**Counter-top noodle-shaving robot, boy monk figure**

**Who and why**
- University canteens with a noodle counter, supplied through open tender.
- Shaving dough by hand over a boiling pot is tiring, and diners like to watch it. The boy monk should seem to do the work with its own right arm.

**What it does**
- Takes a loaf of up to 5 kg and shaves it into a pot in front, whose rim is up to 200 mm above the counter.
- Makes 150 to 200 cuts a minute, adjustable.
- Noodles 3 to 5.5 mm wide, 1 to 3 mm thick and at least 350 mm long.
- Runs two meal services a day, two hours each.

**Room and supply**
- 750 mm wide and 850 mm deep, with 1,250 mm of headroom, all movement included and the mains plug apart.
- At most 65 kg, so that three people can lift it onto the counter.
- 220 V, 50 Hz, earthed, 400 W.

**Surroundings and care**
- Steam, flour and daily wet wiping. Controls and mains inlet to IP65; water falling in at the top must not reach live parts.
- The dough's support and the knife come off for washing within two minutes, with one tool at most.
- Wearing parts in standard sizes that more than one maker sells, as the tender asks for ten years of spares.

**Safety**
- The counter's screen keeps diners away; trained cooks work beside the machine.
- The knife stops within 0.2 s of an emergency stop. It never restarts by itself, also after a power cut.
- Away from knife and arm, moving parts keep the 25 mm finger gap of ISO 13854.

**Volume and cost**
- 300 a year.
- A mid-priced product: bids are scored on price as well as performance.

---

**The knife's arc and the loaf**

Five kilograms of dough at about 1.25 kg/l is 4 litres. On a board 185 mm wide, with 378 mm of its length used, the loaf is 57 mm thick. The noodle has to slide off into the pot, so the board slopes 32 degrees toward the front. I take 20 N for the cut.

A straight slide for the knife would need about 500 mm of open rail over flour and water. At 200 strokes a minute everything on it would reverse at 0.25 × 20.9² = 109 m/s². A forearm that swings about an elbow needs only two sealed bearings, and it looks like a boy shaving noodles. With 345 mm from elbow to blade, the strip is 2 × 345 × asin(189/345) = 400 mm long. The price is a curved cut. The arc bows at least 345 − √(345² − 189²) = 56 mm over the loaf, and about 70 mm where it lies least evenly. The sideways feed must cover the loaf's width plus that bow, 185 + 70 = 255 mm: the feed travels 253, and the blade, 34 mm wide, reaches the last 2.

Which side moves sideways? The figure is some 560 mm across, so moving it would take 560 + 253 = 813 mm, past the 750 allowed. The board moves.

Which side moves in depth? The blade needs 110 mm of vertical travel, loading included, or 110 × cos 32° = 93 mm square to the board. Inside the upper arm that won't go: a 30 mm deep boom plus 93 is 123 mm, and the shell has 120 inside at the cuff. So the whole bust lifts, and the sleeve only has to follow the swing.

**Driving the arm**

A crank of 30 mm throw in the shoulder pulls a link down the upper arm to a 41 mm tail on the elbow hub. That gives about 2 × asin(30/41) = 94 degrees. The crank fixes both ends of the stroke, which a motor at the elbow would have to do by control. The cut asks 20 × 0.345 = 6.9 N·m at the elbow. With the forearm's inertia at 200 cuts a minute I estimate 7 N·m at the crank and 480 N in the link, still to be measured. A 250 W motor gives 1.74 N·m at 1,370 rpm; through a 7.5 : 1 worm at 85% that is 11 N·m. At 200 a minute the motor runs slightly above its rated speed and still gives about 10.

The elbow stands on a 20 × 30 × 3 steel tube. The link's 480 N acts 36 mm off its centreline, and 17,300 N·mm over the 865 mm³ of section modulus left at the hole for the elbow's post is 20 MPa, so the tube won't yield. But the load comes back with every cut, up to 200 × 240 = 48,000 times a day, and the welds at both its ends have yet to be worked out for fatigue. The tube's lapped end gets a welded cap to keep it square.

The blade is a U of 0.8 mm stainless 420, hardened to 52 HRC and ground inside. Turning it 7 degrees lifts its heel 26 × sin 7° = 3.2 mm clear of the cut. Two pins locate it and one dome nut holds it.

**Stepping between cuts**

The board may only step while the blade is above the loaf. That is 80 degrees of crank, or 67 ms at 200 cuts a minute. A 5.5 mm step then needs 5.8 m/s² and 120 mm/s. With an 8 mm lead that is 900 rpm, where a low-inductance NEMA 23 stepper still gives 0.55 N·m. Board, stand and loaf are about 10 kg, so 58 N; with screw and rotor inertia I estimate 0.36 N·m. The motor drives the screw directly.

Two 16 mm rails carry the table. Two folded 3 mm uprights rise from it through a slot in the deck, bolted together over spacers, with pleated covers either side. The board is oiled beech and hangs by two pegs in keyholes.

The bust runs on four 20 mm posts with long ball bushes. Half the lift stepper's 1.9 N·m, through a 24 : 40 belt and a 4 mm lead at 35%, gives over 800 N against about 210 N of weight, arm and crank included. That screw locks itself, so the lift has no brake.

**Flour above, mains below**

A stainless bulkhead, pressed into foam strips, parts the room under the slot from the electrics, all but the traverse's motor. The wet side has a rimmed slot above and drains in the floor. Controls sit on one side panel, on a gasket squeezed from 3 to 2 mm. Air leaves the electrics through slots under a cowl that opens downward.

No wire enters the swinging forearm. The motor's 7 mm cable rises in a loop of about 46 mm radius that rolls with the lift. A contactor and a run relay hold themselves only after Start is pressed; the controller can drop either but close neither. The controller's sockets differ, so unlike leads can't be swapped there. Like ones, such as the five sensors, still can, and the dry run must prove them.

**Making 300 a year**

At this volume press tools don't pay. Sheet and plate are laser cut and folded, which asks for constant thickness and open bends. The frame is sawn angle, welded. Torso, head and arms are 3 mm PVC, rotationally moulded: the moulds are cheap and the shells come out hollow, but sharp ridges fill with melt, and openings are routed afterwards. The hand has five separate fingers that would complicate a mould, so it is printed in PETG. That softens near 80 °C and the hand passes over the pot: its heat in the steam must be measured, and if it comes close, the hand needs printing in ABS. Screws, bushes, bearings, motors, rod ends and switches are bought in standard sizes.

The frame is welded first, then takes floor, electrics and the finished traverse; casing and deck go over them. The lift column is built aside and bolted down, the gearmotor goes on its mast, and the bonded shell is lowered over both. Crank and boom enter through the open arm, whose cover closes after them and is also the way to the link. Shims under the board's holder set it parallel to the blade's sweep.

**Against the brief**

- Loaf of 5 kg: it fits, but isn't shaved to the end. On shorter uprights the lift would leave a slab of about 12 mm, a fifth of the loaf. These hold the board 8 mm nearer the blade, which leaves 12 − 8 = 4 mm to knead into the next one; I ask the buyer whether that will do. A thicker loaf would also keep a sliver at one lower corner.
- 150 to 200 cuts a minute: to be tested. The torque is 10 N·m against an estimated 7, and the top rate needs the inverter above 50 Hz.
- Noodle width and thickness: missed at the fine end by my estimate, else to be tested. Steps and lift cover both ranges, but I estimate that the tall stand moves up to 2 mm sideways and 0.8 mm in height during a cut, which is much for a noodle 1 mm thick. That is my price for a narrow slot. The uprights must stand further apart in a longer one; how far has to be worked out.
- Length: missed at the loaf's sides. Full strips are 400 mm, but over the first and last 70 mm of each row the arc runs out through the side of the loaf, and the strips are shorter. I see no cheap cure for this, and ask the buyer whether it will do.
- Pot: the board's lower end is 251 mm up, 51 above the rim, and 69 ahead of the base. Where the strips land is to be tested.
- Room: met as modelled, 663 wide, 741 deep, and 1,010 + 85 = 1,095 high with the lift up. Moving the column makes it 766 deep, and the guard has yet to fit in.
- Mass: 50 kg is the budget. Adding up the pieces gives nearer 58, to be weighed; both are under 65. The guard and the other changes must share the 65 − 58 = 7 kg left.
- Supply: 220 V met. The crank takes at most 7 × 20.9 = 146 W; 400 W at the plug is to be measured.
- Two-hour services: to be tested. A fan cools the motor in the chest. Unfiltered it would blow flour in, so it draws through a foam filter on the hatch, whose cover clips off for washing. The foam slows the air, so the test must run with it in place. The rod ends are wearing parts; how long the crank's lasts, at 480 N and 200 full turns a minute, must be worked out from its maker's data.
- IP65: the bought controls and inlet are rated for it; the panel's seal and the bulkhead are to be hosed. Water from the top isn't shown to miss the traverse's 24 V motor, which stands in the wet room with no rated seal: it needs a splash cover or a sealed make. The chest's hatch has open air slots, so it may only be wiped.
- Washing: the board lifts off by hand and the blade needs one spanner. To be timed.
- Spares: met for bearings, motors, bushes and rod ends; missed for blade and board, which are our own, for the lead screws, whose ends are machined to order, and for the pleated covers, made to measure. I ask the buyer whether workshop drawings of these will do.
- Stop: the inverter's ramp is 0.1 s, to be tested.
- No restart: met by the two latches.
- Finger gap: missed behind the deck, where the chest rises and falls less than 10 mm from the deck's edge, and over the slot, where the stand slides 6 to 8 mm from the lips of its guards. The holder passes 33 mm over the front guard. The left fist is set at 25 and needs checking with a gauge. For the chest, the lift column must go back 25 mm, with a longer upper arm, whose shell, boom and link have to be worked out anew: 741 + 25 = 766 mm deep.
- The cook's safety: missed. The knife itself is open to him; only the stop button and training protect him. A clear guard must enclose knife, forearm and slot, and drop both latches when opened. Its gaps round the arm and where the noodles fall must keep a hand from the blade; its shape has to be worked out within the room and the 7 kg left.
- Price: not costed. The parts list must be priced for 300 a year before any bid.

The model below has neither the guard, nor the column moved back, nor the uprights set further apart, nor the traverse's motor kept dry. I won't release it before all four are put right.

design.py (build123d, millimetres) builds the pieces and their assembly, and ends with product, the parts list, where each made piece names the folder of its shop programs. Its other words: bodies: what moves as one, the first standing still; joins: how the copies of a body hold; joints: a tree, each at 0 in the pose drawn; stops: copies that meet at the end of a range; loops: pins that close a linkage; couples: gears, screws, belts and cables; cables: drawn only; order: each copy with the way it comes from, and how far; show: about six seconds of the product at work; slings: cloth or cord fast to two bodies; in_place: wound, tied or threaded where it sits; carries: the load of its use; yearly: how many are made in a year; spec: the ratings, loads, sizes and flows of such a product; drives: what moves each axis; tools: tool points with their payload; unit: two parts of one bought reducer or screw. Part 1 of 5:

FILE: design.py
"""Knife-shaved noodle robot: a boy monk's bust that lifts behind a stainless base, swings a blade and feeds a dough board."""
import functools
import math

from build123d import *


LOW = (Align.CENTER, Align.CENTER, Align.MIN)
HIGH = (Align.CENTER, Align.CENTER, Align.MAX)
CUT = Mode.SUBTRACT


def sin(degrees):
    return math.sin(math.radians(degrees))


def cos(degrees):
    return math.cos(math.radians(degrees))


def corners(across, along):
    return [(x * across / 2, y * along / 2) for x in (-1, 1) for y in (-1, 1)]


def bolt_circle(d, angles=(0, 90, 180, 270)):
    return [(d / 2 * cos(a), d / 2 * sin(a)) for a in angles]


# ---- Skeleton
BASE_W, BASE_D, FOOT_H, DECK_Z = 500, 410, 12, 238
SLOPE = 32  # of the dough board, the upper arm and the blade's sweep
BOARD_EDGE = (0, -65, 249)
RAMP = Pos(BOARD_EDGE) * Rot(SLOPE, 0, 0)  # x across, y up the board, z square to it
FIGURE_X, FIGURE_Y = -100, 540
FIGURE = Pos(FIGURE_X, FIGURE_Y, 0)
ELBOW = (-300, 288)  # on the ramp
ARM_ANGLE, ARM_REACH, BAR_H = -35, 345, 72
FOREARM = RAMP * Pos(*ELBOW, 0) * Rot(0, 0, ARM_ANGLE)  # x along the blade's bar
BAR_Y = -12  # the bar lies beside the pivot, and leaves the sleeve room in the crook at the top of the swing
HANDLE = FOREARM * Pos(0, BAR_Y, 0)
CRANK_Y, CRANK_Z = 503, 572  # the crank's axis runs along x through the right shoulder
BOARD_X = 118
LIFT_RANGE, TRAVERSE_RANGE, SWING_RANGE = (-25, 85), (-233, 20), (-6, 90)

# ---- Threads and sheet
PITCH, TAP_DRILL, CLEAR = {3: 0.5, 4: 0.7, 5: 0.8, 6: 1, 8: 1.25}, {3: 2.5, 4: 3.3, 5: 4.2, 6: 5, 8: 6.8}, {3: 3.4, 4: 4.5, 5: 5.5, 6: 6.6, 8: 9}
THIN, SKIN, PANEL_T, SHEET, UPRIGHT_T, PLATE, THICK, HEAVY = 1, 1.2, 1.5, 2, 3, 5, 8, 10
CLINCH = {4: (5.4, 7.9, 2), 6: (8.7, 11, 4)}  # self-clinching nuts, in mild steel only: hole, body, height
WELD_NUT, WELD_STUD, WASHER = (6, 9, 3.5), (5.5, 1, 12), (4.3, 9, 0.8)  # M4, in stainless sheet. DIN 929: hole, flats, height; ISO 13918: flange, its height, length; ISO 7089
BEND_R = {THIN: 1.5, SKIN: 1.5, SHEET: 2.5, UPRIGHT_T: 4, PLATE: 5}

# ---- Frame and floor
ANGLE, ANGLE_T, FRAME_D, FRAME_PLAY = 25, 3, 670, 0.8  # the play lets the casing go over the welded, painted frame
PACKER = (12, 20)  # a slotted shim fills it at each screw
COPE = (5, 4)  # clears the R3.5 root of an EN 10056 angle
INNER_X, FRAME_Z = BASE_W / 2 - SKIN, FOOT_H + ANGLE_T + ANGLE
FRAME_X = INNER_X - FRAME_PLAY
SIDE_L, CROSS_L, GAUGE = FRAME_D - 6, 2 * (FRAME_X - ANGLE_T), 15  # GAUGE: from an angle's heel to its holes
CROSS_Y = [3, 195, 383, 441, 607]
FOOT_PITCH, CASING_Y = 520, [-290, -155, -40, 40, 155, 290]  # about the frame's middle
BRACKET_BOLT_X, PEDESTAL_BOLT_X, FLOOR_SCREW_X = (-125, 216), (-192, 7), (-225, 190)
CABLE_X, CABLE_Z, CABLE_HOLE, GROMMET_Y, GROMMET_HOLE = (-98, -68), 26, 16, 345, 20
FLOOR_Z, FLOOR_W, FLOOR_END = FRAME_Z + SHEET, BASE_W - 6, BASE_D - 2
FLOOR_SCREWS = [(x, CROSS_Y[k] + GAUGE) for x in FLOOR_SCREW_X for k in (0, 2)]
BRACKET_BOLTS = [(x, y + GAUGE) for x in BRACKET_BOLT_X for y in CROSS_Y[:2]]
PEDESTAL_BOLTS = [(x, y + GAUGE) for x in PEDESTAL_BOLT_X for y in CROSS_Y[3:]]
DRAIN, DRAIN_Y, AIR_INLET, AIR_INLETS = (50, 4), 222, (70, 5), [(x, 290) for x in (-151, -141, -80, -70, -60)]

# ---- Casing
SKIRT, WALL_TOP, PLINTH_Z = 14, DECK_Z - SKIN - 0.5, FRAME_Z + SKIN
DECK_PLAY, DECK_SCREWS = 0.4, [(y, DECK_Z - 9) for y in (60, BASE_D - 60)]  # the deck is a lid, screwed at its sides
DECK_SLOT, COAMING = (-87, 205, 34, 178), (-4, 6)  # x from and to, y from and to; the slot's rim, under and over the deck
GUARD_X, GUARD_H, GUARD_FOOT, GUARD_Y, HOOD_Y, LIP_Y = (-98, 218), 20, 14, 17, 270, (36, 176)
BELLOWS_X, BELLOWS_Y, BELLOWS_FOOT, PLEAT_Z, PLEATS, CLOTH = (-96, 217), (22, 190), 8, (COAMING[1] + 0.3, 18), 21, 0.3
WALL_FLANGE, BULKHEAD_Y, BULKHEAD_WAY, SMALL_GLAND = 14, 229, (-200, 195), 12  # parts the wet room under the slot from the electrics
STRIP, STRIP_GAP = (2 * INNER_X, 6, 5), 3.3  # the bulkhead's lower and upper edges press a third into foam strips
DRIP = (480, 5)  # the rear wall's lip, which hangs down behind the floor's edge
AIR_OUTLET, AIR_OUTLET_AT, COWL, COWL_Z = (50, 4), (180, 190), (110, 20, 97), 222  # the cowl opens downward, 40 below the slots
PLINTH_WINDOW = (-185, 0, 465, 603, 8)  # the plinth behind the base
# The control panel shuts the room of the electrics; the door, for washing the rails, opens on the wet room alone
PANEL_AT, DOOR_AT = (Plane((side * BASE_W / 2, y, 130), x_dir=(0, side, 0), z_dir=(side, 0, 0)) for side, y in ((1, 314), (-1, 114)))
PANEL, PANEL_OPENING, PANEL_SCREWS = (166, 176, 6), (134, 144, 10), corners(80, 160) + corners(150, 84)
GASKET_T, GASKET_STOP = 3, (4.3, 8, 2)  # a spacer at each screw leaves the panel's gasket two thirds of its thickness
BUTTONS, BUTTON_HOLE = [(32 * k - 48, 52) for k in range(4)], 22.3  # IEC 60947-5-1 holes of 22
STOP_SPOT, SWITCH_SPOT, INLET_SPOT, FUSE_SPOT, FUSE_D = (-46, -40), (6, -30), (46, -52), (6, -60), 12
ROUND_UNITS = [*BUTTONS, STOP_SPOT, SWITCH_SPOT, INLET_SPOT]
KNOBS, KNOB_SEAL = [(42 * k, 14) for k in (-1, 0, 1)], (7.1, 22, 1.5)  # noodle width 3 to 5.5, thickness 1 to 3, 150 to 200 cuts a minute
POT, POT_BUSH, POT_SHAFT, POT_TAB, POT_LUGS, POT_NUT = (16.5, 8.5), (7, 7), (6, 20), 7.8, (17.5, 3.5), (10, 2.5)  # 16 mm potentiometer with an M7 bush and a D shaft
KNOB, KNOB_BORE, TICK, TICKS, KNOB_TURN = (20, 16), 13, (12, 16, 0.15, 0.3), 11, 300  # TICK: radius from and to, width, depth

# ---- Lead screws, their bearings and motors
LEAD_D, LIFT_LEAD, TRAVERSE_LEAD, JOURNAL = 16, 4, 8, 10
SHIM, SHIM_RING = 0.5, (22, 30)  # DIN 988; it lies behind a bearing's outer ring, and is chosen at assembly for 0.1 of end float
HOUSING_H, HOUSING_FLANGE, HOUSING_D, HOUSING_PILOT, HOUSING_PCD = 13, (60, 5), 36, 26, 48  # for a 6200 bearing
NUT_D, NUT_L, NUT_FLANGE, NUT_FLATS = 28, 44, (48, 12), 32
NUT_HOLES = bolt_circle(38, (30, 150, 210, 330))
MOTOR_SIDE, MOTOR_L, SHORT_MOTOR_L, MOTOR_PITCH, MOTOR_PILOT, MOTOR_SHAFT = 56.4, 76, 56, 47.14, 38.1, (8, 21)  # NEMA 23
SENSOR_D, SENSOR_GAP, SHORT_SENSOR, LONG_SENSOR, SENSOR_NUT = 12, 2, 35, 60, 4
ROD_SEAT, ROD_PLAY, ROD_LEAD_IN = 2.5, 0.03, 1  # both ends of each rail and post stand in a machined seat

# ---- Traverse
TRAVERSE_Y, TRAVERSE_Z, RAIL_D, RAIL_PITCH, RAIL_X = 114, 120, 16, 124, (-145, 236)
RAIL_SPOTS, RAIL_FLOAT = [(way * RAIL_PITCH / 2, 0) for way in (-1, 1)], 0.6  # the seats fix the rails' height; the table, run to each end, sets them parallel
BLOCK, BLOCK_H, BLOCK_HOLES, BLOCK_PITCH = (44, 50, 38.5), 19, (34, 36), 60  # housed ball bush SC16UU
BLOCK_SPOTS = corners(BLOCK_PITCH, RAIL_PITCH)
BLOCK_SCREWS = [(x + a, y + b) for x, y in BLOCK_SPOTS for a, b in corners(*BLOCK_HOLES)]
TABLE, TABLE_X, TABLE_Z = (110, 180, 5), 152, TRAVERSE_Z + BLOCK_H
BRACKET_W, BRACKET_FOOT, BRACKET_TOP = 212, 32, 35
END_SENSORS = [(TABLE_X + run + way * (TABLE[0] - SENSOR_D) / 2, TABLE_Z + PLATE / 2) for run, way in zip(TRAVERSE_RANGE, (-1, 1))]  # in the bulkhead; they see the table's rear edge
BRACKET_WINDOW, BRACKET_WINDOWS = (58, 32, 8), [(-64, -33), (64, -33)]
NUT_BAR, NUT_BAR_SCREWS, NUT_BAR_THREAD = (20, 60, 40), [(0, -24), (0, 24)], 11
MOTOR_STANDOFF, COUPLING, RAIL_COLLAR = 40, (25, 30), (28, 12)
TRAVERSE_SPAN, TRAVERSE_JOURNAL = RAIL_X[1] - RAIL_X[0] - 2 * HOUSING_H, 34
STAND_X = 167  # midway between the uprights: beside the board's middle, so that they stay in the slot when its right edge is past the blade
UPRIGHT_X, UPRIGHT_Y, UPRIGHT_FLANGE, UPRIGHT_GAUGE = 5, (44, 170), 27, 21
UPRIGHT_SCREW_Y, HOLDER_SCREW_S = (80, 148), (145, 245)
LEVELLING = (5.3, 10, 2)  # a pack of shims, 0 to 4 thick, under each of the holder's screws sets the board parallel to the blade's sweep
FILLER, FILLER_Z, FILLER_BOLTS = (2 * UPRIGHT_X, 136, 35), 221, [(70, 230), (144, 230)]
STAYS, STAY_SPACER = [(54, 162), (160, 162), (54, 286), (160, 352)], (5.3, 10, 2 * UPRIGHT_X)  # y, z: bolts near their corners tie the two uprights into one section

# ---- Dough board
BOARD_W, BOARD_L, BOARD_T, BOARD_CROWN, BOARD_NOSE = 185, 478, 11, 4, 8
BOARD_RISE = 8  # of the board's face over the ramp, so that the lowest cut leaves only about 4 of dough
# The loaf (5 kg: 57 thick) is laid from the board's upper end down to a notch in each edge, and gives strips of 400.
# The blade turns back below the notches, and the board steps aside while the blade is above the upper end, at any height of the lift.
LOAF_FROM, NOTCH_D = 100, 5
BOARD_AT = RAMP * Pos(BOARD_X, 0, BOARD_RISE - BOARD_T)  # its underside
HOLDER_W, HOLDER_S, HOLDER_H = 168, (112, 400), 17  # it passes over the guard by more than the 25 that ISO 13854 gives a finger
PEGS, KEYHOLE, KEYHOLE_L = [(0, s) for s in (130, 360)], (12.5, 7.3), 14  # for DIN 923 M5 shoulder screws
INSERT_D, INSERT_PILOT, INSERT_L = 10, 8, 10
HEAD_POCKET = (12, 3.5)  # over the holder's screws

# ---- Lift
PEDESTAL, PEDESTAL_Z = (-207, 22, 447, 632, 12), PLINTH_Z + THICK
POST_D, POST_L = 20, 218  # between the plates
POSTS = [(x, FIGURE_Y + y) for x in (-170, -15) for y in (-54, 54)]
BUSH, BUSH_FLANGE, BUSH_HOLES = (32, 80), (54, 8), bolt_circle(43, (45, 135, 225, 315))  # centre-flanged ball bush LMFC20LUU
BUSH_FLOAT, DRIVER_WAY = 0.6, 12  # each bush centres on its post before it is screwed down; the pedestal's bolts are driven through the carriage
POST_COLLAR = (32, 14)  # on a post beside the screw
CARRIAGE, CARRIAGE_EARS, CARRIAGE_Z = (300, 230, 50), (336, 24), PEDESTAL_Z + 67
CARRIAGE_WINDOW, WINDOW_FROM, WINDOW_R, NUT_TONGUE, BUSH_NECK = (280, 198, 40), -142, 6, (-160, -109, 467, 566, 10), 40
TIE_PLATE, TIE_WINDOW, TIE_Z = (-186, 1, 466, 614, 12), (-100, -36, 512, 592, 10), PEDESTAL_Z + POST_L
LIFT_SCREW, BELT_CENTRES, BELT_W, BELT_PITCH, BELT_Z = (-140, FIGURE_Y), 64, 9, 3, 33
LIFT_SPAN, LIFT_JOURNAL = POST_L - 2 * HOUSING_H, 43
LIFT_MOTOR, BELT_TAKE_UP, NUT_STRIP = (LIFT_SCREW[0] + BELT_CENTRES, FIGURE_Y), 4, (60, 12, 2)  # the motor slides to tension the belt
MOTOR_TEETH, SCREW_TEETH, PULLEY_HUB, PULLEY_FACE, PULLEY_RIM = 24, 40, 7.5, 10.3, 1.2  # HTD 3M
LIFT_SENSOR, RISER_Y, RISER_HOLE = (-128, 478), 482, 22
RISERS, GLAND_SPOT, GLAND_THREAD = [(x, RISER_Y) for x in CABLE_X], (-55, RISER_Y), (16, 1.5)  # EN 60423 M16 x 1.5
GLANDS, GLAND_NUT = {12: (15, 22), 16: (19, 25)}, 2.8  # across flats, height
WAIST_BELLOWS, WAIST_PLEATS, WAIST_PLEAT, WAIST_CLOTH = (290, 230, 50), 9, 10, 1
MAST, MAST_Y, MAST_TOP, CAP_VENT = (30, 60, 2, 3), 535, 520, 3

# ---- Swing drive
HEAD_PLATE_X, HEAD_PLATE_D, HEAD_PLATE_TAIL = -246, 95, (50, 112)
GEAR_PILOT, GEAR_HOLES, GEAR_THREAD = 60, bolt_circle(75, (45, 135, 225, 315)), 8  # side face of a size 40 worm gearbox
NECK_D, NECK_SPIGOT, NECK_FLOOR, SHAFT_WAY = 88, 38, 8, 25
GEAR_REACH, GEAR_W, GEAR_CENTRES, GEAR_HUB_L, GEAR_BORE, WORM_WHEEL = 100, 71, 40, 78, 18, (60, 16)
BOX_GLAND, BOX_GLAND_L = (-GEAR_CENTRES - 30, -74, -GEAR_REACH - 92), 18  # the terminal box is turned so that its gland looks up
NECK_L = GEAR_REACH - GEAR_W / 2
BOOM_BRACKET_D, BOOM_TONGUE, BOOM_ANGLES = 88, (88, 40), (25, 115, 205, 295)
BOOM_HOLES, BOOM_THREADS = bolt_circle(66, BOOM_ANGLES), bolt_circle(66, [a - SLOPE for a in BOOM_ANGLES])
BOOM, BOOM_H, BOOM_START, BOOM_KNEE, BOOM_R, BOOM_TIP = (20, 30, 3, 4), -14, 600, 545, 60, 18
BOOM_X = HEAD_PLATE_X - HEAVY - BOOM[0] / 2
BOOM_YAW = math.degrees(math.atan2(BOOM_X - ELBOW[0], BOOM_KNEE - ELBOW[1]))
SHAFT_L, SHAFT_END, SHAFT_SEAT, SHAFT_COLLAR, SEAT_W = 171, 26, 17, (21, 4), 7
LONG_KEY, LONG_KEY_Z, SHORT_KEY = (6, 70, 3.5), -THICK - GEAR_REACH, (5, 15, 3)  # keyways to DIN 6885: width, length, depth
FLAG_L = 22  # the shaft's free end is cut to a half: 2 from the crank's 4 mm switch when on, 11 when off
CRANK_GAP, THROW, CRANK_HUB, CRANK_ANGLE, CRANK_KEYWAY = 12, 30, 17, 163, 10.8
BALL_W, BALL_D, BALL_SPACER, BALL_WASHER, ROD_END_L, ROD_THREAD = 12, 15.9, 9, 1, 36, 24  # M8 rod ends, ISO 12240-4
SPACER_FOOT = (16, 5)
HUB_H, HUB_R, HUB_LIP, HUB_NOSE, HUB_STEP, NOSE_Y = (37, 84), 23, 2, 70, 24, (BAR_Y - 22, BAR_Y + 13)
TAIL, TAIL_ANGLE, TAIL_TOP, NOSE_BOTTOM = 41, 164, 53, 58
CLAMP_SCREWS, SLIT, SLIT_SAW, SLIT_END = [(x, BAR_Y - 14) for x in (50, 62)], 1.5, 63, (55, BAR_Y - 30)
PIVOT_D, PIVOT_SHANK, PIVOT_COLLAR, PIVOT_SPACER, HUB_SPACER = 15, 12, 20, 18, (21, 30, 34.8)  # HUB_SPACER: bore, and its faces from and to
PIVOT_LOW, HUB_GROOVE = HUB_H[1] - HUB_LIP - 2 * 11 - PIVOT_SPACER, (37, 1.6)  # underside of the lower 6202; DIN 472 groove
HUB_GROOVE_Z = PIVOT_LOW - 0.2 - HUB_GROOVE[1]
BAR_D, BAR_WALL, BAR_FROM, BAR_TO, HAND_SCREW_X, HAND_SEAT = 16, 2, 28, 285, 125, 11
SENSOR_SHELF, SENSOR_REACH = 42, 16
GEAR_AT = Plane((HEAD_PLATE_X + THICK, CRANK_Y, CRANK_Z), x_dir=(0, -1, 0), z_dir=(-1, 0, 0)).location
AXLE = GEAR_AT * Pos(0, 0, THICK) * Rot(0, 0, -SLOPE)  # x down the ramp
CRANK_AT = AXLE * Rot(0, 0, CRANK_ANGLE)
TAIL_SPOT = (TAIL * cos(TAIL_ANGLE), TAIL * sin(TAIL_ANGLE))
TAIL_AT = FOREARM * Pos(*TAIL_SPOT, HUB_H[0]) * Rot(180, 0, 0)

# ---- Blade
BLADE_R, BLADE_W, BLADE_T, BLADE_H, BLADE_LEGS, BEVEL, LAND = 17, 26, 0.8, 54, (26, 6), 1.2, 0.1  # it hangs by its long leg, well below hand and sleeve
RELIEF = 7  # the blade is turned about the bar, so that its blunt heel runs 3.2 above the cut
STEM_D, STEM_L, STEM_SPIGOT, STEM_NECK, STEM_FLAT = 20, ARM_REACH - BLADE_R - BAR_TO, 15, 5, (36, 3)
STUD_L, STUD_IN = 20, 12
BLADE_PIN, BLADE_PINS, PIN_DEEP, PIN_HOLE = (2, 8), [(0, -5.6), (0, 5.6)], 6, 2.1  # two pins locate the blade, the stud only clamps it

# ---- Electrics on the floor: middle, then size in x, y and z
INVERTER, INVERTER_SIZE = (-195, 308), (72, 128, 110)
CONTACTOR, CONTACTOR_SIZE = (-110, 276), (45, 58, 57)
DRIVERS, DRIVER_SIZE = [(-34, 310), (6, 310)], (34, 100, 76)
SUPPLY, SUPPLY_SIZE, SUPPLY_HOLES = (76, 316), (97, 159, 30), [(-16.5, 55.5), (-16.5, -22.5)]
FOOT_LUG, LUG_T = 6, 3  # from a unit's case to its screws; each make has feet of its own
UNIT_SCREWS = [(x, y + way * (size[1] / 2 + FOOT_LUG)) for (x, y), size in [(INVERTER, INVERTER_SIZE), (CONTACTOR, CONTACTOR_SIZE), *((at, DRIVER_SIZE) for at in DRIVERS)] for way in (-1, 1)]
SUPPLY_SCREWS = [(SUPPLY[0] + x, SUPPLY[1] + y) for x, y in SUPPLY_HOLES]
EARTH_STUDS = [*((x, y) for x in (180, 140) for y in (372, 356)), (-149, 372), (180, 388)]  # one each for panel, inlet, casing, power supply, inverter and deck
PANEL_STUD, WALL_STUD, TAG_L, TAG_T = (59, -28), (166, 106), 16, 0.8
CLIP_STUD, MOTOR_CABLE, CLIP_W, CLIP_T, CLIP_REACH = (-118, 194), 7, 10, 1.2, 11.5  # a P-clip on the rear wall
STEPPER_CABLE = 5
FAN, FAN_BORE, FAN_HUB, FAN_PITCH, FAN_SPOT = (80, 25), 76, 35, 71.5, (0, -62)  # 80 mm fan, at the top of the hatch
FILTER = (84, 10, 4)  # side, depth, and how much of it the fan's screws clamp
PCB_AT, PCB, PCB_PITCH, PCB_LIFT = (170, 292), (80, 110, 1.6), (70, 100), 8
PCB_SCREWS = [(PCB_AT[0] + x, PCB_AT[1] + y) for x, y in corners(*PCB_PITCH)]
SOCKETS = {  # keyed JST sockets on the controller
    **{name: (-33, -35 + 14 * k) for k, name in enumerate(("coil", "inverter", "traverse", "lift", "fan", "supply"))},
    **{name: (33, -35 + 14 * k) for k, name in enumerate(("stop", "start", "pause", "down", "up", "knobs"))},
    "left end": (-10, -48), "right end": (10, -48), "bottom": (-16, 48), "top": (0, 48), "crank": (16, 48)}
PLUGS = {  # series and ways: only sockets of one pin-out take the same plug
    "stop": ("XH", 4), "start": ("PH", 4), "pause": ("VH", 2), "down": ("XH", 2), "up": ("XH", 2), "knobs": ("XH", 5),
    "coil": ("PH", 5), "inverter": ("PH", 6), "traverse": ("PH", 3), "lift": ("PH", 3), "fan": ("PH", 2), "supply": ("VH", 3),
    **dict.fromkeys(("left end", "right end", "bottom", "top", "crank"), ("XH", 3))}
PLUG_PITCH, PLUG_WIRE = {"PH": 2, "XH": 2.5, "VH": 3.96}, {"PH": 1.4, "XH": 1.6, "VH": 1.8}  # wires over their insulation

# ---- Standard parts: heads as diameter, height and key; nuts as across flats and height; bearings as bore, outside, width and inner ring
HEADS = {"ISO4762": {4: (7, 4, 3), 5: (8.5, 5, 4), 6: (10, 6, 5), 8: (13, 8, 6)}, "ISO7380": {4: (7.6, 2.2, 2.5), 5: (9.5, 2.75, 3), 6: (10.5, 3.3, 4), 8: (14, 4.4, 5)},
         "ISO7045": {3: (5.6, 2.4, 2), 4: (8, 3.1, 3)}, "ISO10642": {5: (11.2, 3.1, 3), 6: (13.44, 3.72, 4)}}
NUTS = {"ISO4032": {4: (7, 3.2), 8: (13, 6.8)}, "ISO4035": {8: (13, 4)}, "ISO10511": {3: (5.5, 4), 4: (7, 5), 5: (8, 6.2), 6: (10, 7)}, "DIN1587": {5: (8, 10)}}
BEARINGS = {6200: (10, 30, 9, 16.4), 6202: (15, 35, 11, 21.4), 6903: (17, 30, 7, 21.2)}
SEAT_TIGHT = 0.02  # the elbow hub's N7 seat; at 100 C it is 0.06 wider, and the bearings drop in
LOCK_WASHER = (5.1, 8.8, 1.6)  # DIN 7980
RIVET_NUTS = {4: (6, 9, 1, 11), 6: (9, 13, 1.5, 15.5)}  # hole, head, head's height, length
FASTENERS = {
    "Foot lock nut": "ISO4035 M8", "Foot nut": "ISO4032 M8", "Floor screw": "ISO7380 M4x8", "Casing screw": "ISO7380 M4x8", "Panel screw": "ISO7380 M4x10", "Deck screw": "ISO7380 M4x8",
    "Clinch nut": "CLINCH M4", "Frame nut": "CLINCH M6",
    "Bracket bolt": "ISO4762 M6x16", "Rail screw": "ISO4762 M6x12", "Housing screw": "ISO7380 M4x10", "Block screw": "ISO10642 M5x14",
    "Nut bar screw": "ISO10642 M5x14", "Traverse nut screw": "ISO4762 M5x20", "Traverse motor screw": "ISO4762 M5x50", "Coupling screw": "ISO4026 M4x8", "Collar screw": "ISO4026 M6x8",
    "Upright screw": "ISO4762 M5x8", "Filler bolt": "ISO4762 M5x25", "Filler nut": "ISO10511 M5", "Stay bolt": "ISO4762 M5x25", "Stay nut": "ISO10511 M5", "Holder screw": "ISO7380 M5x10",
    "Pedestal bolt": "ISO4762 M6x20", "Post screw": "ISO4762 M8x16", "Bush screw": "ISO4762 M5x8", "Lift nut screw": "ISO4762 M5x18", "Lift motor screw": "ISO4762 M5x20",
    "Pulley screw": "ISO4026 M4x4", "Switch dog": "ISO4762 M8x8", "Waist screw": "ISO7380 M6x25", "Hatch screw": "ISO7380 M4x14", "Cover screw": "ISO7380 M4x14",
    "Fan screw": "ISO7380 M4x40", "Fan nut": "ISO10511 M4",
    "Gearbox screw": "ISO10642 M6x80", "Boom screw": "ISO10642 M6x16", "Sensor bracket screw": "ISO4762 M6x8", "Crank screw": "ISO4026 M5x6", "Crank bolt": "ISO7380 M8x30", "Tail bolt": "ISO7380 M8x35", "Jam nut": "ISO4035 M8",
    "Clamp screw": "ISO4762 M5x25", "Hand screw": "ISO7380 M4x30", "Hand nut": "ISO10511 M4", "Blade nut": "DIN1587 M5", "Blade pin": "ISO2338 {}x{}".format(*BLADE_PIN),
    "Unit screw": "ISO7045 M4x8", "Supply screw": "ISO7045 M3x5", "Controller standoff": "STANDOFF M3x10", "Controller screw": "ISO7045 M3x6",
    "Earth stud": "STUD M4x12", "Earth nut": "ISO10511 M4", "Stud washer": "ISO7089 M4", "Clip nut": "ISO10511 M4"}

# ---- Sculpted shells. A row is a level section: z, x from, x to, y front, y back, y of the widest line, fullness in front and behind (2: an ellipse).
# A fold is (height, width, line) or a boss (height, (width in x, in z), [middle]); a pad is (height, width of its edge, outline); all as seen from the front.
WALL, GATHER = 3, 0.25  # the melt gathers in the ridges
WAIST_Z, COLLAR_Z, BACK_Y = CARRIAGE_Z + THICK + 1.5, 722, 112  # waist and back
WAIST_OPENING, WAIST_SPOTS = (296, 176, 60), [(-158, 0), (158, 0), (-70, -99), (70, -99), (-70, 99), (70, 99)]
HATCH_AT = Plane((0, BACK_Y, 310), x_dir=(1, 0, 0), z_dir=(0, 1, 0))
HATCH, HATCH_OPENING, HATCH_PITCH, HATCH_VENT, VENT_PITCH = (190, 260, 20), (146, 220, 25), (170, 220), (56, 4), 7
SHOULDER_BORE, VENT_D = 104, 10  # the crank shaft's way from the chest into the arm; the left arm's vent
TORSO_ROWS = [
    (110, -170, 170, -118, 120, 0, 3.2, 3.2), (220, -171, 171, -119, 121, 0, 3.0, 3.2), (330, -171, 171, -120, 122, 0, 2.7, 3.2), (420, -168, 168, -121, 122, -4, 2.6, 3.0),
    (475, -169, 169, -120, 116, -10, 2.6, 2.8), (520, -178, 178, -118, 104, -18, 2.7, 2.5), (570, -190, 190, -113, 90, -24, 2.7, 2.3), (615, -186, 186, -103, 80, -27, 2.5, 2.2),
    (645, -158, 158, -95, 74, -25, 2.3, 2.1), (664, -120, 120, -89, 67, -22, 2.3, 2.1), (680, -100, 100, -84, 59, -20, 2.5, 2.1), (700, -87, 87, -77, 51, -19, 2.7, 2.1),
    (730, -74, 74, -66, 44, -18, 2.8, 2.1)]
TORSO_FOLDS = [
    (-5, 7, [(-133, 640), (-131, 590), (-132, 530), (-140, 480)]), (6, 7, [(-146, 632), (-139, 570), (-141, 505)]), (4, 6, [(-124, 625), (-121, 560), (-126, 500)]),
    (-4, 7, [(121, 668), (122, 610), (117, 540), (119, 440)]), (4, 8, [(135, 650), (135, 580), (132, 490)]), (-4, 7, [(148, 640), (147, 570), (148, 480)]),
    (-3, 6, [(-112, 478), (-140, 400), (-162, 340)]), (-5, 8, [(140, 340), (112, 280), (100, 200), (98, 130)]), (5, 11, [(122, 350), (92, 290), (78, 210), (76, 130)]),
    (3, 14, [(70, 400), (62, 320), (58, 200)])]
NECKLINE = [(-67, 745), (-62, 700), (-35, 645), (-9, 605), (7, 605), (38, 650), (64, 700), (70, 745)]
TORSO_PADS = [
    (1, 7, [(-80, 745), (-70, 670), (-10, 545), (80, 690), (84, 745)]),  # under collar, right band
    (4, 7, [(66, 745), (58, 690), (0, 608), (-24, 572), (-10, 540), (80, 680), (90, 745)]),  # under collar, left band
    (6, 7, [(-73, 745), (-71, 715), (-59, 660), (-32, 595), (-2, 540), (-54, 480), (-70, 510), (-83, 542), (-94, 578), (-102, 618), (-107, 660), (-106, 745)]),  # right lapel
    (11, 7, [(79, 745), (78, 715), (54, 648), (26, 600), (-7, 553), (-54, 489), (-120, 405), (-180, 335), (-180, 255), (-110, 302), (-70, 344), (-35, 384), (0, 428), (30, 470), (58, 512),
             (84, 558), (100, 594), (111, 630), (117, 670), (118, 745)])]  # left lapel
THROAT = Plane((0, -78, 610), z_dir=(0, -cos(17), sin(17)))  # floor of the neckline
ARMHOLES = [Plane((side * 148, -30, 570), x_dir=(0.26 * side, 1, 0), z_dir=(side, -0.26, 0.14)) for side in (-1, 1)]

HEAD_AT = Pos(0, 0, COLLAR_Z) * Rot(0, 4.5, 0)  # on the figure; the head leans to its left
HEAD_ROWS = [
    (-112, 1, 14, -88, -30, -72, 2.4, 2), (-95, -10, 22, -88, -26, -66, 2.6, 2), (-70, -27, 37, -87, -16, -58, 2.6, 2), (-45, -43, 49, -88, 0, -48, 2.5, 2),
    (-24, -53, 56, -92, 24, -42, 2.4, 2), (-15, -55, 58, -106, 29, -42, 2.2, 2), (-10, -57, 58, -128, 31, -43, 1.8, 2), (0, -61, 60, -145, 33, -45, 1.8, 2),
    (14, -72, 72, -153, 33, -50, 2.0, 2), (36, -86, 86, -157, 34, -56, 2.2, 2), (65, -97, 97, -159, 42, -60, 2.4, 2), (100, -101, 101, -159, 59, -60, 2.6, 2.1),
    (135, -104, 104, -159, 72, -57, 2.6, 2.1), (175, -109, 109, -163, 76, -52, 2.5, 2.1), (210, -107, 107, -159, 68, -49, 2.3, 2.1), (243, -93, 93, -143, 48, -48, 2.2, 2),
    (267, -68, 68, -117, 21, -48, 2.1, 2), (282, -38, 38, -87, -9, -48, 2, 2), (288, -7, 7, -55, -41, -48, 2, 2)]
EAR = [(66, 0), (72, 6), (84, 10), (100, 15), (117, 23), (131, 26), (140, 23), (146, 14), (152, 0)]  # z, how far it stands out
EAR_FRONT, EAR_BACK = 24, 13  # how far its root reaches before and behind its rim
FACE_MIDDLE = [
    (6, (12, 20), [(0, 124)]), (19, (16, 14), [(0, 105)]), (-4, (22, 12), [(0, 142)]),  # bridge, tip and root of the nose
    (5, (34, 13), [(0, 76)]), (-1, (4, 7), [(0, 80)]), (7, (22, 13), [(0, 8)]),  # upper lip, its furrow, chin
    (2, 4, [(-36, 77), (-18, 69), (0, 68), (18, 69), (36, 77)]), (4.5, 6, [(-32, 56), (-18, 38), (0, 33), (18, 38), (32, 56)]),  # lips
    (-1.5, 6, [(-24, 28), (0, 21), (24, 28)])]
FACE_SIDE = [  # on both sides
    (9, (9, 9), [(19, 100)]), (-3, (5, 3), [(12, 91)]), (-2, 3, [(17, 115), (28, 107), (29, 91)]),  # wing of the nose, nostril, crease
    (11, (26, 25), [(56, 94)]), (-2, 6, [(28, 104), (41, 86), (47, 66), (44, 48)]), (-3, (6, 6), [(38, 74)]),  # cheek, smile line, dimple
    (-7, (28, 17), [(48, 143)]), (8, (19, 11), [(54, 142)]), (-1.3, 3, [(30, 141), (42, 154), (62, 156), (80, 143)]),  # socket, lid and its crease
    (1.5, 5, [(32, 123), (54, 119), (78, 126)]), (3.5, 5, [(34, 170), (50, 175), (68, 173), (87, 158)]),  # lower lid, brow
    (-6, (7, 15), [(111, 118)]), (-3, 4, [(104, 92), (117, 112), (120, 130), (108, 140)])]  # hollow of the ear, groove of its rim
EYE = [(31, 128), (41, 136), (55, 139), (68, 136), (76, 131), (64, 126), (48, 125)]
MOUTH = [(-36, 73), (-20, 64), (0, 62), (20, 64), (36, 73), (27, 54), (14, 43), (0, 41), (-14, 43), (-27, 54)]
TONGUE = (5, (17, 6), [(0, 47)])
HAIRLINE = [(0, 230), (18, 230), (36, 232), (54, 236), (66, 242), (73, 241), (80, 233), (88, 205), (93, 165), (97, 135), (140, 135), (140, -130), (0, -130)]  # half of the face
NAPE = [(0, 48), (45, 52), (72, 80), (92, 135), (140, 135), (140, -130), (0, -130)]
HAIR_DEEP = 3

UPPER_ARM_AT = RAMP * Rot(-90, 0, 0)  # z up the ramp, y into it
UPPER_ARM_ROWS = [
    (340, -375, -242, -82, 44, -19, 2.3, 2.3), (372, -375, -242, -82, 44, -19, 2.3, 2.3), (402, -375, -242, -82, 44, -19, 2.3, 2.3), (430, -374, -239, -79, 51, -14, 2.3, 2.3),
    (470, -373, -234, -72, 62, -6, 2.3, 2.4), (520, -365, -230, -64, 76, 4, 2.3, 2.4), (570, -351, -225, -57, 95, 14, 2.3, 2.5), (620, -343, -214, -52, 112, 21, 2.3, 2.4),
    (668, -322, -195, -54, 113, 24, 2.2, 2.2), (708, -293, -186, -35, 96, 26, 2.1, 2.1), (734, -264, -200, -14, 71, 27, 2, 2), (747, -247, -216, 9, 46, 27, 2, 2), (750, -238, -226, 20, 34, 27, 2, 2)]
UPPER_ARM_FOLDS = [
    (3, 5, [(-366, 482), (-340, 462), (-305, 455), (-262, 450)]), (-3, 4, [(-368, 470), (-338, 451), (-300, 446)]), (2.5, 5, [(-372, 450), (-335, 436), (-290, 432), (-250, 436)]),
    (-2, 4, [(-372, 428), (-340, 420), (-300, 418)]), (5, 7, [(-328, 600), (-305, 540), (-270, 500), (-246, 470)]), (-4, 6, [(-325, 570), (-295, 512), (-258, 474)]),
    (5, 7, [(-288, 660), (-274, 580), (-248, 505)]), (-5, 6, [(-276, 665), (-262, 585), (-243, 515)]), (4, 6, [(-262, 670), (-252, 600), (-240, 530)]),
    (-3, 6, [(-305, 640), (-288, 565), (-255, 500)])]
SEAM = Plane((-297, 0, 520), x_dir=(0.095, 0, 1), z_dir=(1, 0, -0.095))  # edge of the cover; x runs up the arm
CUFF, LAP_END = -156, 50  # along the seam
LAP_W, LIP_W, LAP_DEEP, TRIM = 22, 4, WALL + 1.3, 5  # the arm's rim steps in under the cover
CUFF_LID = Plane(SEAM.from_local_coords((CUFF - TRIM, 0, 0)), z_dir=-SEAM.x_dir)
COVER_SCREWS = [(-317, 400), (-305, 535)]  # x, z

LEFT_ARM_AT = Pos(0, -30, 570) * Rot(-40, 0, 0)  # z from the fist to the shoulder; forearm and fist, which keep 25 from hood and holder
LEFT_ARM_ROWS = [
    (-344, 186, 234, 2, 30, 16, 2.1, 2.1), (-333, 179, 241, 0, 37, 18, 2.2, 2.2), (-320, 174, 246, 1, 44, 22, 2.4, 2.4), (-305, 172, 248, 5, 52, 28, 2.6, 2.6),
    (-292, 178, 244, 10, 58, 34, 2.3, 2.3), (-280, 174, 248, 8, 72, 40, 2.2, 2.2), (-270, 160, 262, -4, 94, 45, 2.2, 2.2), (-230, 156, 270, 6, 122, 64, 2.2, 2.2),
    (-185, 156, 279, 8, 142, 76, 2.2, 2.2), (-135, 156, 273, -12, 134, 62, 2.3, 2.3), (-80, 150, 258, -47, 104, 34, 2.3, 2.3), (-25, 128, 236, -76, 78, 9, 2.3, 2.3),
    (20, 100, 212, -84, 69, -5, 2.2, 2.2), (52, 93, 190, -68, 52, -9, 2.1, 2.1), (72, 102, 174, -43, 32, -9, 2, 2), (83, 114, 144, -25, 7, -9, 2, 2)]
KNUCKLES = Plane((210, 15, -337), z_dir=(0, 0, -1))
LEFT_ARM_FOLDS = [
    (5, 7, [(160, 40), (166, -30), (164, -120)]), (-5, 6, [(174, 30), (178, -40), (170, -140)]), (5, 7, [(190, 10), (192, -60), (180, -150)]),
    (-6, 6, [(204, -20), (202, -90), (184, -160)]), (5, 7, [(216, -20), (218, -95), (198, -165)]), (-4, 5, [(228, -60), (228, -120), (208, -172)]),
    (4, 6, [(240, -70), (242, -130), (224, -178)]), (-3, 5, [(170, -195), (215, -190), (262, -200)]), (3, 6, [(170, -215), (215, -208), (258, -220)]),
    *[(-2.5, 6, [(x, -296), (x, -316), (x, -336)]) for x in (192, 210, 228)]]

# The oversleeve's rows are turned about y by their last number, and x is measured from their own middle (x, z).
SLEEVE_ROWS = [
    (0, -308.5, 392, 67, 67, -82.5, 44.5, 0), (14, -308.5, 378, 68, 68, -84, 45, 0), (40, -308, 352, 72, 68, -96, 47, 3), (75, -305, 316, 72, 64, -106, 49, 10),
    (110, -296, 280, 65, 55, -112, 47, 24), (126, -288, 265, 65, 53, -114, 32, 30), (145, -276, 248, 68, 50, -116, -18, 38), (175, -252, 224, 85, 43, -119, -52, 48),
    (205, -224, 208, 86, 37, -118, -55, 53), (232, -199, 196, 72, 45, -116, -56, 53), (248, -183, 187, 54, 41, -112, -57, 53), (262, -172, 179, 44, 40, -111, -58, 53), (270, -165, 174, 41, 44, -114, -58, 53)]
SLEEVE_FOLDS = [
    (6, 6, [(-368, 340), (-335, 358), (-300, 384)]), (-4, 5, [(-366, 352), (-338, 368), (-312, 388)]), (8, 7, [(-318, 254), (-316, 284), (-286, 298)]),
    (-8, 9, [(-300, 240), (-296, 262), (-282, 274)]), (7, 5, [(-270, 348), (-280, 292), (-270, 258)]), (10, 6, [(-338, 186), (-300, 216), (-268, 252), (-240, 246)]),
    (-11, 11, [(-318, 182), (-284, 208), (-260, 240)]), (8, 6, [(-250, 158), (-262, 190), (-246, 216), (-232, 242)]), (-4, 7, [(-246, 214), (-220, 208), (-200, 196)]),
    (6, 6, [(-240, 230), (-214, 224), (-190, 206)]), (-6, 5, [(-270, 280), (-258, 262), (-236, 254)]), (5, 6, [(-372, 318), (-345, 274), (-322, 230)]),
    (5, 6, [(-330, 182), (-296, 172), (-262, 162)]), (5, 4, [(-212, 172), (-196, 202), (-166, 230)]), (-3, 3, [(-204, 166), (-188, 196), (-160, 222)])]
SLEEVE_THICK, GATHERS = 0.6, 17

# The hand, in the handle's frame: rows along x of (x, y, z, half width, half height).
# Its stump fills the sleeve back to the elbow's hub, and keeps the cloth 15 and more above the cut wherever it passes over the board
WRIST_X, BAR_OUT, BAR_BOSS = 76, 162, (24, 140)
PALM_ROWS = [(68, -42, 85, 52, 26), (102, -40, 85, 55, 27), (130, -24, 85, 53, 26), (153, -9, 84, 43, 25), (167, -3, 85, 35, 23), (181, -1, 87, 32, 21), (205, 2, 90, 38, 21),
             (229, 6, 94, 38, 17), (243, 9, 98, 31, 9), (248, 8, 98, 22, 4)]
FINGER_ROWS = [
    [(179, 14, 94, 9, 8), (213, 32, 99, 13, 12), (245, 40, 102, 13, 12), (274, 43, 102, 11, 11), (300, 43, 97, 9, 8)],
    [(175, 6, 97, 9, 8), (212, 14, 103, 12, 12), (247, 16, 106, 12, 12), (282, 16, 106, 11, 11), (310, 17, 101, 9, 8)],
    [(175, -6, 97, 8, 8), (211, -6, 103, 11, 11), (245, -6, 105, 11, 11), (281, -8, 105, 10, 10), (308, -12, 102, 9, 8)],
    [(179, -16, 91, 8, 8), (211, -24, 93, 11, 11), (239, -23, 95, 10, 10), (266, -25, 96, 9, 9), (289, -28, 94, 8, 7)],
    [(167, 10, 81, 11, 10), (202, 26, 77, 14, 13), (233, 32, 76, 12, 11), (254, 30, 76, 10, 10), (270, 25, 76, 8, 8)]]  # the last is the thumb


# ---- Features that many pieces share
def holes(plane, spots, d, depth):
    """Round holes from a plane down into the piece that is being built."""
    with Locations(plane), Locations(*spots):
        Cylinder(d / 2, depth, align=HIGH, mode=CUT)


def blind_threads(plane, spots, d, depth):
    """Blind tapped holes, with the tap drill's hole under the thread."""
    holes(plane, spots, d, depth)
    holes(plane, spots, TAP_DRILL[d], depth + 3 * PITCH[d])


def countersunk(plane, spots, d, depth):
    """Clearance holes for ISO 10642 screws."""
    with Locations(plane), Locations(*spots):
        CounterSinkHole(CLEAR[d] / 2, 1.12 * d, depth, 90)


def turned(*profile):
    """Adds the body that a profile of (diameter, z) turns about z."""
    with BuildSketch(Plane.XZ) as half:
        Polygon(*((d / 2, z) for d, z in profile), align=None)
    revolve(half.sketch, Axis.Z)


def folded(t, *path):
    """The section of a sheet t thick that lies to the left of a path of square bends."""
    ways = [(Vector(b) - Vector(a)).normalized() for a, b in zip(path, path[1:])]
    lefts = [Vector(), *(Vector(-way.Y, way.X) for way in ways), Vector()]
    beside = [Vector(p) + (a + b) * t for p, a, b in zip(path, lefts, lefts[1:])]
    with BuildSketch() as section:
        Polygon(*path, *beside[::-1], align=None)
        for k in range(1, len(path) - 1):
            inside, outside = (beside[k], path[k]) if ways[k - 1].cross(ways[k]).Z > 0 else (path[k], beside[k])
            for corner, radius in ((inside, BEND_R[t]), (outside, BEND_R[t] + t)):
                fillet(section.vertices().sort_by_distance(Vector(corner))[0], radius)
    return section.sketch


def wrapped(*circles):
    """The outline that wraps circles (x, y, r), which are listed anticlockwise."""
    heading = [math.degrees(math.atan2(b[1] - a[1], b[0] - a[0]) - math.acos((a[2] - b[2]) / math.dist(a[:2], b[:2]))) for a, b in zip(circles, (*circles[1:], circles[0]))]
    rim = lambda circle, angle: (circle[0] + circle[2] * cos(angle), circle[1] + circle[2] * sin(angle))
    with BuildSketch() as shape:
        with BuildLine():
            for k, circle in enumerate(circles):
                come, go = heading[k - 1], heading[k]
                Line(rim(circles[k - 1], come), rim(circle, come))
                ThreePointArc(rim(circle, come), rim(circle, come + (go - come) % 360 / 2), rim(circle, go))
        make_face()
    return shape.sketch


def plate(x0, x1, y0, y1, r):
    """A rectangle with round corners."""
    with BuildSketch() as shape:
        with Locations(((x0 + x1) / 2, (y0 + y1) / 2)):
            RectangleRounded(x1 - x0, y1 - y0, r)
    return shape.sketch


def ease(t):
    t = min(max(t, 0), 1)
    return t * t * (3 - 2 * t)


def between(rows, pitch, measured=5):
    """Rows about pitch apart on a fair curve through the given ones; their first numbers are what the distance is measured by."""
    steps = [math.hypot(b[0] - a[0], max(abs(v - u) for u, v in zip(a[1:measured], b[1:measured]))) for a, b in zip(rows, rows[1:])]
    rates = [[(v - u) / h for u, v in zip(a, b)] for a, b, h in zip(rows, rows[1:], steps)]
    slopes = [rates[0], *([(p * k + q * h) / (h + k) for p, q in zip(a, b)] for a, b, h, k in zip(rates, rates[1:], steps, steps[1:])), rates[-1]]
    count, out = round(sum(steps) / pitch), []
    for i in range(count + 1):
        s, k = i * sum(steps) / count, 0
        while k < len(steps) - 1 and s > steps[k]:
            s, k = s - steps[k], k + 1
        t, h = s / steps[k], steps[k]
        out.append([(1 - ease(t)) * a + ease(t) * b + h * t * (1 - t) * ((1 - t) * p - t * q) for a, b, p, q in zip(rows[k], rows[k + 1], slopes[k], slopes[k + 1])])
    return out


def turns(*spans):
    """Angles round a section from the middle of its back; a span is (up to this angle, points), and the other side is alike."""
    half, start = [], 0
    for end, count in spans:
        half, start = half + [start + (end - start) * k / count for k in range(count)], end
    return [*half, 180, *(360 - a for a in half[:0:-1])]


def on_section(row, angle):
    """The point of a row at that angle, and how squarely it faces the front (1) or the back (-1)."""
    z, x0, x1, y0, y1, mid, n_front, n_back = row
    c, s = -sin(angle), cos(angle)
    deep, n = (y1 - mid, n_back) if s > 0 else (mid - y0, n_front)
    r = (abs(c) ** n + abs(s) ** n) ** (-1 / n)
    across, along = abs(c * r) ** (n - 1) / (x1 - x0) * 2, abs(s * r) ** (n - 1) / deep
    return (x0 + x1) / 2 + (x1 - x0) / 2 * r * c, mid + deep * r * s, z, -math.copysign(along, s) / math.hypot(across, along)


def nearest(line, x, z):
    """The distance to a line of points, and how far along it (0 to 1) the nearest place lies."""
    best = (math.inf, 0)
    for k, ((ax, az), (bx, bz)) in enumerate(zip(line, line[1:])):
        t = min(max(((x - ax) * (bx - ax) + (z - az) * (bz - az)) / ((bx - ax) ** 2 + (bz - az) ** 2), 0), 1)
        best = min(best, (math.hypot(x - ax - t * (bx - ax), z - az - t * (bz - az)), (k + t) / (len(line) - 1)))
    return best


def covered(outline, edge, x, z):
    """1 inside an outline, 0 outside, and between on its edge."""
    ring = [*outline, outline[0]]
    inside = sum((az > z) != (bz > z) and x < ax + (z - az) * (bx - ax) / (bz - az) for (ax, az), (bx, bz) in zip(ring, ring[1:])) % 2
    return ease(0.5 + nearest(ring, x, z)[0] / edge * (1 if inside else -1))


def relief(folds):
    """How far the folds and bosses stand out at (x, z); a fold dies away toward its ends."""
    lines = [(high, wide, between(line, 9, 2)) for high, wide, line in folds if len(line) > 1]
    boxes = [[pick(p[i] for p in line) + way * 3 * wide for i in (0, 1) for pick, way in ((min, -1), (max, 1))] for _, wide, line in lines]
    bosses = [(high, *wide, *line[0]) for high, wide, line in folds if len(line) == 1]

    def height(x, z):
        total = sum(high * math.exp(-((x - cx) / wx) ** 2 - ((z - cz) / wz) ** 2) for high, wx, wz, cx, cz in bosses)
        for (high, wide, line), (x0, x1, z0, z1) in zip(lines, boxes):
            if x0 < x < x1 and z0 < z < z1:
                off, along = nearest(line, x, z)
                total += high * math.exp(-(off / wide) ** 2) * ease(3.3 * min(along, 1 - along))
        return total
    return height


def raised(height, facing):
    """The shift along y that raises a sloping face by that height; it dies away at the mould's parting."""
    return -height * math.copysign(ease(abs(facing) / 0.3), facing) / max(abs(facing), 0.6)

def normals(grid):
    last, count = len(grid) - 1, len(grid[0])
    out = []
    for i, ring in enumerate(grid):
        out.append([])
        for j in range(count):
            u = [b - a for a, b in zip(ring[j - 1], ring[(j + 1) % count])]
            v = [b - a for a, b in zip(grid[max(i - 1, 0)][j], grid[min(i + 1, last)][j])]
            n = (u[1] * v[2] - u[2] * v[1], u[2] * v[0] - u[0] * v[2], u[0] * v[1] - u[1] * v[0])
            out[-1].append([c / math.hypot(*n) for c in n])
    return out


def sunk(grid, depth, gather=0):
    """The surface that lies depth(point) under a grid of points: where a ball of that radius, rolled over the grid, reaches; deeper by gather under a ridge."""
    true, last, count = normals(grid), len(grid) - 1, len(grid[0])
    bend = lambda i, j, a, b: sum((q - p) * (n - m) for p, q, m, n in zip(grid[i][j], grid[a][b], true[i][j], true[a][b])) / math.dist(grid[i][j], grid[a][b]) ** 2
    ridge = [[ease(10 * max(bend(i, j - 1, i, (j + 1) % count), bend(max(i - 1, 0), j, min(i + 1, last), j)) - 1) for j in range(count)] for i in range(last + 1)]
    out = []
    for i, ring in enumerate(grid):
        out.append([])
        for j, p in enumerate(ring):
            near = [(min(max(i + a, 0), last), (j + b) % count) for a in (-1, 0, 1) for b in (-1, 0, 1)]
            n = [-sum(true[a][b][k] for a, b in near) for k in range(3)]
            n, deep = [c / math.hypot(*n) for c in n], depth(p) + gather * min(sum(ridge[a][b] for a, b in near) / 2, 1)
            reach = deep / max(-sum(a * b for a, b in zip(n, true[i][j])), 0.7)
            for a, b in near:
                q = grid[a][b]
                along = (q[0] - p[0]) * n[0] + (q[1] - p[1]) * n[1] + (q[2] - p[2]) * n[2]
                room = deep * deep - math.dist(p, q) ** 2 + along * along
                reach = max(reach, along + math.sqrt(room)) if room > 0 else reach
            out[-1].append(tuple(c + reach * d for c, d in zip(p, n)))
        for j in [*range(count)] * 6:  # a ridge that is sharper than the depth fills up
            new = out[-1]
            if sum((b - a) * (q - p) for a, b, p, q in zip(new[j - 1], new[j], ring[j - 1], ring[j])) < 0.15 * math.dist(ring[j - 1], ring[j]) ** 2:
                new[j - 1], new[j] = (tuple(a + (b - a) * t for a, b in zip(new[j - 2], new[(j + 1) % count])) for t in (1 / 3, 2 / 3))
    for i in (0, last):
        level = sum(p[2] for p in out[i]) / count
        out[i] = [(x, y, level) for x, y, _ in out[i]]
    return out


def faired(grid):
    """The rings of the smooth surface that a grid steers along its length."""
    blended = lambda rings: [tuple((a + 4 * b + c) / 6 for a, b, c in zip(*points)) for points in zip(*rings)]
    return [grid[0], *map(blended, zip(grid, grid[1:], grid[2:])), grid[-1]]


def ring_wire(ring):
    """The smooth closed curve that a ring of points steers, in two stretches."""
    count, cut = len(ring), max(len(ring) // 10, 5)
    mix = lambda j, *shares: [sum(share * ring[(j + i - 1) % count][c] for i, share in enumerate(shares)) / sum(shares) for c in range(3)]
    poles = lambda a, b: [mix(a, 1, 4, 1), mix(a, 0, 2, 1), *(ring[j % count] for j in range(a + 1, b)), mix(b, 1, 2, 0), mix(b, 1, 4, 1)]
    return Wire([Edge.make_bspline(poles(a, b), [a] * 3 + [*range(a, b + 1)] + [b] * 3, 3) for a, b in ((cut, count - cut), (count - cut, count + cut))])


def lofted(grid):
    """The solid lofted through the rings of a grid."""
    return Solid.make_loft([ring_wire(ring) for ring in grid])


def mirrored(half):
    return [*half, *((-x, z) for x, z in half[::-1] if x)]


@functools.cache
def torso_grid():
    folds, grid = relief(TORSO_FOLDS), []
    for row in between(TORSO_ROWS, 3.6):
        grid.append([])
        for angle in turns((70, 12), (100, 9), (130, 20), (180, 50)):
            x, y, z, facing = on_section(row, angle)
            if facing > 0:
                high = folds(x, z)
                for pad, edge, outline in TORSO_PADS:
                    high += (pad * (0.3 + 0.7 * ease((z - 330) / 300)) - high) * covered(outline, edge, x, z)  # the lapels flatten toward the waist
                y += raised(high, facing)
                floor = THROAT.origin.Y - (z - THROAT.origin.Z) * THROAT.z_dir.Z / THROAT.z_dir.Y
                y += max(floor - y, 0) * covered(NECKLINE, 7, x, z)
            grid[-1].append((x, y, z))
    return grid


@functools.cache
def head_grid():
    middle, side, tongue, ear, grid = relief(FACE_MIDDLE), relief(FACE_SIDE), relief([TONGUE]), between(EAR, 1, 2), []
    for row in between(HEAD_ROWS, 2.4):
        grid.append([])
        out = next((a[1] + (b[1] - a[1]) * (row[0] - a[0]) / (b[0] - a[0]) for a, b in zip(ear, ear[1:]) if a[0] <= row[0] < b[0]), 0)
        for angle in turns((70, 13), (81, 6), (92, 14), (106, 14), (180, 56)):
            x, y, z, facing = on_section(row, angle)
            on_ear = 1 - ease((abs(y - row[5]) - 2) / (EAR_FRONT if facing > 0 else EAR_BACK) / (0.6 + out / 65))
            x += math.copysign(out * on_ear, x)
            if facing > 0:
                high = middle(x, z) + side(x, z) + side(-x, z) - 5 * covered(EYE, 4, abs(x), z) + (tongue(x, z) - 12) * covered(MOUTH, 6, x, z)
                high -= HAIR_DEEP * covered(mirrored(HAIRLINE), 5, x, z) * ease((z - 100) / 60)
                y += raised(high, max(facing, 0.3 * min(out * on_ear / 8, 1) * ease((row[5] - y) / 20)))
            else:
                y += raised(-HAIR_DEEP * covered(mirrored(NAPE), 10, x, z) * ease(z / 40) * (1 - ease((z - 90) / 45)), facing)
            grid[-1].append((x, y, z))
    return grid


def limb_grid(rows, folds, pitch, lands=()):
    """An arm with its folds, which leave a smooth land under each screw."""
    fold = relief(folds)
    height = lambda x, z: fold(x, z) * math.prod(ease(math.dist((x, z), land) / 10 - 0.7) for land in lands)
    points = [[on_section(row, angle) for angle in turns((30, 12), (80, 10), (180, 40))] for row in between(rows, pitch)]
    return [[(x, y + (raised(height(x, z), facing) if facing > 0 else 0), z) for x, y, z, facing in ring] for ring in points]


@functools.cache
def upper_arm_grid():
    return [ring[-len(ring) // 4:] + ring[:-len(ring) // 4] for ring in limb_grid(UPPER_ARM_ROWS, UPPER_ARM_FOLDS, 3.5, COVER_SCREWS)]


@functools.cache
def lapped_grid():
    """The upper arm with its rim stepped in, and with no undercut there, so that the cover slides on."""
    past = lambda p: (SEAM.origin - Vector(p)).dot(SEAM.z_dir)
    grid = sunk(upper_arm_grid(), lambda p: LAP_DEEP * ease((past(p) + 9) / 8))
    for ring in grid:
        count = len(ring)
        flank = min(range(count), key=lambda j: ring[j][0])
        for way in (1, -1):
            lap = [j % count for j in range(flank + way * count // 2, flank, -way) if 0 < past(ring[j % count]) < LAP_W + 2 * TRIM]
            for a, b in zip(lap, lap[1:]):
                ring[b] = (ring[b][0], way * max(way * ring[a][1], way * ring[b][1]), ring[b][2])
    return grid


@functools.cache
def cover_spots():
    """The planes that touch the cover at its screws."""
    grid, spots = upper_arm_grid(), []
    ways = normals(grid)
    for x, z in COVER_SCREWS:
        for side in (-1, 1):
            i, j = min(((i, j) for i, ring in enumerate(grid) for j in range(len(ring)) if ways[i][j][1] * side > 0), key=lambda k: math.dist(grid[k[0]][k[1]][::2], (x, z)))
            a, b, c = (Vector(grid[i][(j + k) % len(grid[i])]) for k in (-1, 0, 1))
            spots.append(Plane((a + 4 * b + c) / 6, z_dir=ways[i][j]))
    return spots


@functools.cache
def left_arm_grid():
    return limb_grid(LEFT_ARM_ROWS, LEFT_ARM_FOLDS, 5)


def sleeve_grid(inset):
    folds, grid = relief(SLEEVE_FOLDS), []
    rows = between(SLEEVE_ROWS, 3, 2)
    for run, cx, cz, outer, inner, top, under, turn in rows:
        grid.append([])
        loose = ease((run - 12) / 25) * ease((rows[-1][0] - run) / 14)
        gather = 2 * ease((run - 225) / 30) + 0.6 * (1 - ease(run / 40))
        for angle in (90 + a for a in turns((180, 68))):  # from the seam
            c, s = -sin(angle), cos(angle)
            r = (abs(c) ** 2.3 + abs(s) ** 2.3) ** (-1 / 2.3)
            across, y = r * c * (inner if c > 0 else outer), (top + under) / 2 + r * s * (under - top) / 2
            x, z = cx + across * cos(turn), cz + across * sin(turn)
            high = loose * (folds(x, z) * ease(0.6 - 2 * s) + 2 * sin(3 * angle + 5 * run) * sin(2 * angle - 3 * run)) + gather * sin(GATHERS * angle) - inset
            grid[-1].append((x + high * c * cos(turn), y + high * s, z + high * c * sin(turn)))
    return grid[::-1]


def limb(rows, tip=0):
    """A palm or finger along x, with a round tip of that length."""
    rings = between(rows, 9, 3)
    x, y, z, wide, high = rings[-1]
    rings += [(x + tip * sin(a), y, z - 0.2 * tip * sin(a), wide * cos(a), high * cos(a)) for a in (30, 55, 75) if tip]
    return [[(x, y + wide * cos(a), z + high * sin(a)) for a in range(-90, 270, 18)] for x, y, z, wide, high in rings]


def moulding(grid, inset, *planes, gather=0, fair=False):
    """The body that lies inset under a grid's surface and behind the planes."""
    rings = sunk(grid, lambda p: inset, gather) if inset else grid
    rings = faired(rings) if fair else rings
    start = [[tuple(a + (b - a) * k / 100 for a, b in zip(p, q)) for p, q in zip(*rings[:2])] for k in range(9)]
    body = lofted([*start, *rings[1:]])
    for plane in planes:
        body = body.split(plane.offset(-inset), Keep.BOTTOM)
    return body


def seen_from(frame, plane):
    """A plane of the product, in the coordinates of a frame."""
    return Plane(frame.inverse() * plane.location)


def torso_body(inset=0):
    return moulding(torso_grid(), inset, -Plane.XY.offset(WAIST_Z), Plane.XY.offset(COLLAR_Z), HATCH_AT, *ARMHOLES, fair=True)


def head_body(inset=0):
    front, top = THROAT.offset(1 + inset), COLLAR_Z + inset
    edge = lambda z: (front.origin.Y - (z - front.origin.Z) * front.z_dir.Z / front.z_dir.Y, z)
    with BuildSketch(Plane.YZ) as seat:  # the neck sits on the collar and reaches down into the neckline
        Polygon(edge(550), (200, 550), (200, top), edge(top), align=None)
        fillet(seat.vertices().group_by(Axis.Y)[-1].sort_by(Axis.X)[0], 2 + inset)
    return moulding(head_grid(), inset, -Plane.XY.offset(HEAD_ROWS[0][0] + 6), gather=GATHER) - HEAD_AT.inverse() * Solid.extrude(seat.sketch.face().translate((-200, 0, 0)), (400, 0, 0))


def left_arm_body(inset=0):
    return moulding(left_arm_grid(), inset, -seen_from(LEFT_ARM_AT, ARMHOLES[1]), KNUCKLES)


def upper_arm_body(inset=0):
    armhole = -seen_from(FIGURE.inverse() * UPPER_ARM_AT, ARMHOLES[0])
    body = moulding(lapped_grid(), inset, CUFF_LID, -SEAM.offset(-LAP_W - TRIM), armhole, gather=GATHER)
    return body.fillet(inset / 2, body.faces().filter_by(armhole)[0].edges()) if inset else body  # the melt fills the inner corner


def cover_body(inset=0):
    return moulding(upper_arm_grid(), inset, CUFF_LID, SEAM.offset(TRIM))


def make_torso():
    with BuildPart() as torso:
        add(torso_body())
        add(torso_body(WALL), mode=CUT)
        for plane, opening in ((-Plane.XY.offset(WAIST_Z), WAIST_OPENING), (HATCH_AT, HATCH_OPENING)):
            with BuildSketch(plane):
                RectangleRounded(*opening)
            extrude(amount=-WALL - 1, mode=CUT)
        holes(-Plane.XY.offset(WAIST_Z), WAIST_SPOTS, 9, WALL + 1)
        holes(HATCH_AT, corners(*HATCH_PITCH), 6, WALL + 1)
        holes(Plane((-180, CRANK_Y - FIGURE_Y, CRANK_Z), z_dir=(-1, 0, 0)), [(0, 0)], SHOULDER_BORE, 54)
    return torso.part


def make_head():
    with BuildPart() as head:
        add(head_body())
        add(head_body(WALL), mode=CUT)
    return head.part


def make_left_arm():
    with BuildPart() as arm:
        add(left_arm_body())
        add(left_arm_body(WALL), mode=CUT)
        holes(-seen_from(LEFT_ARM_AT, ARMHOLES[1]), [(0, 0)], VENT_D, WALL + 1)
    return arm.part
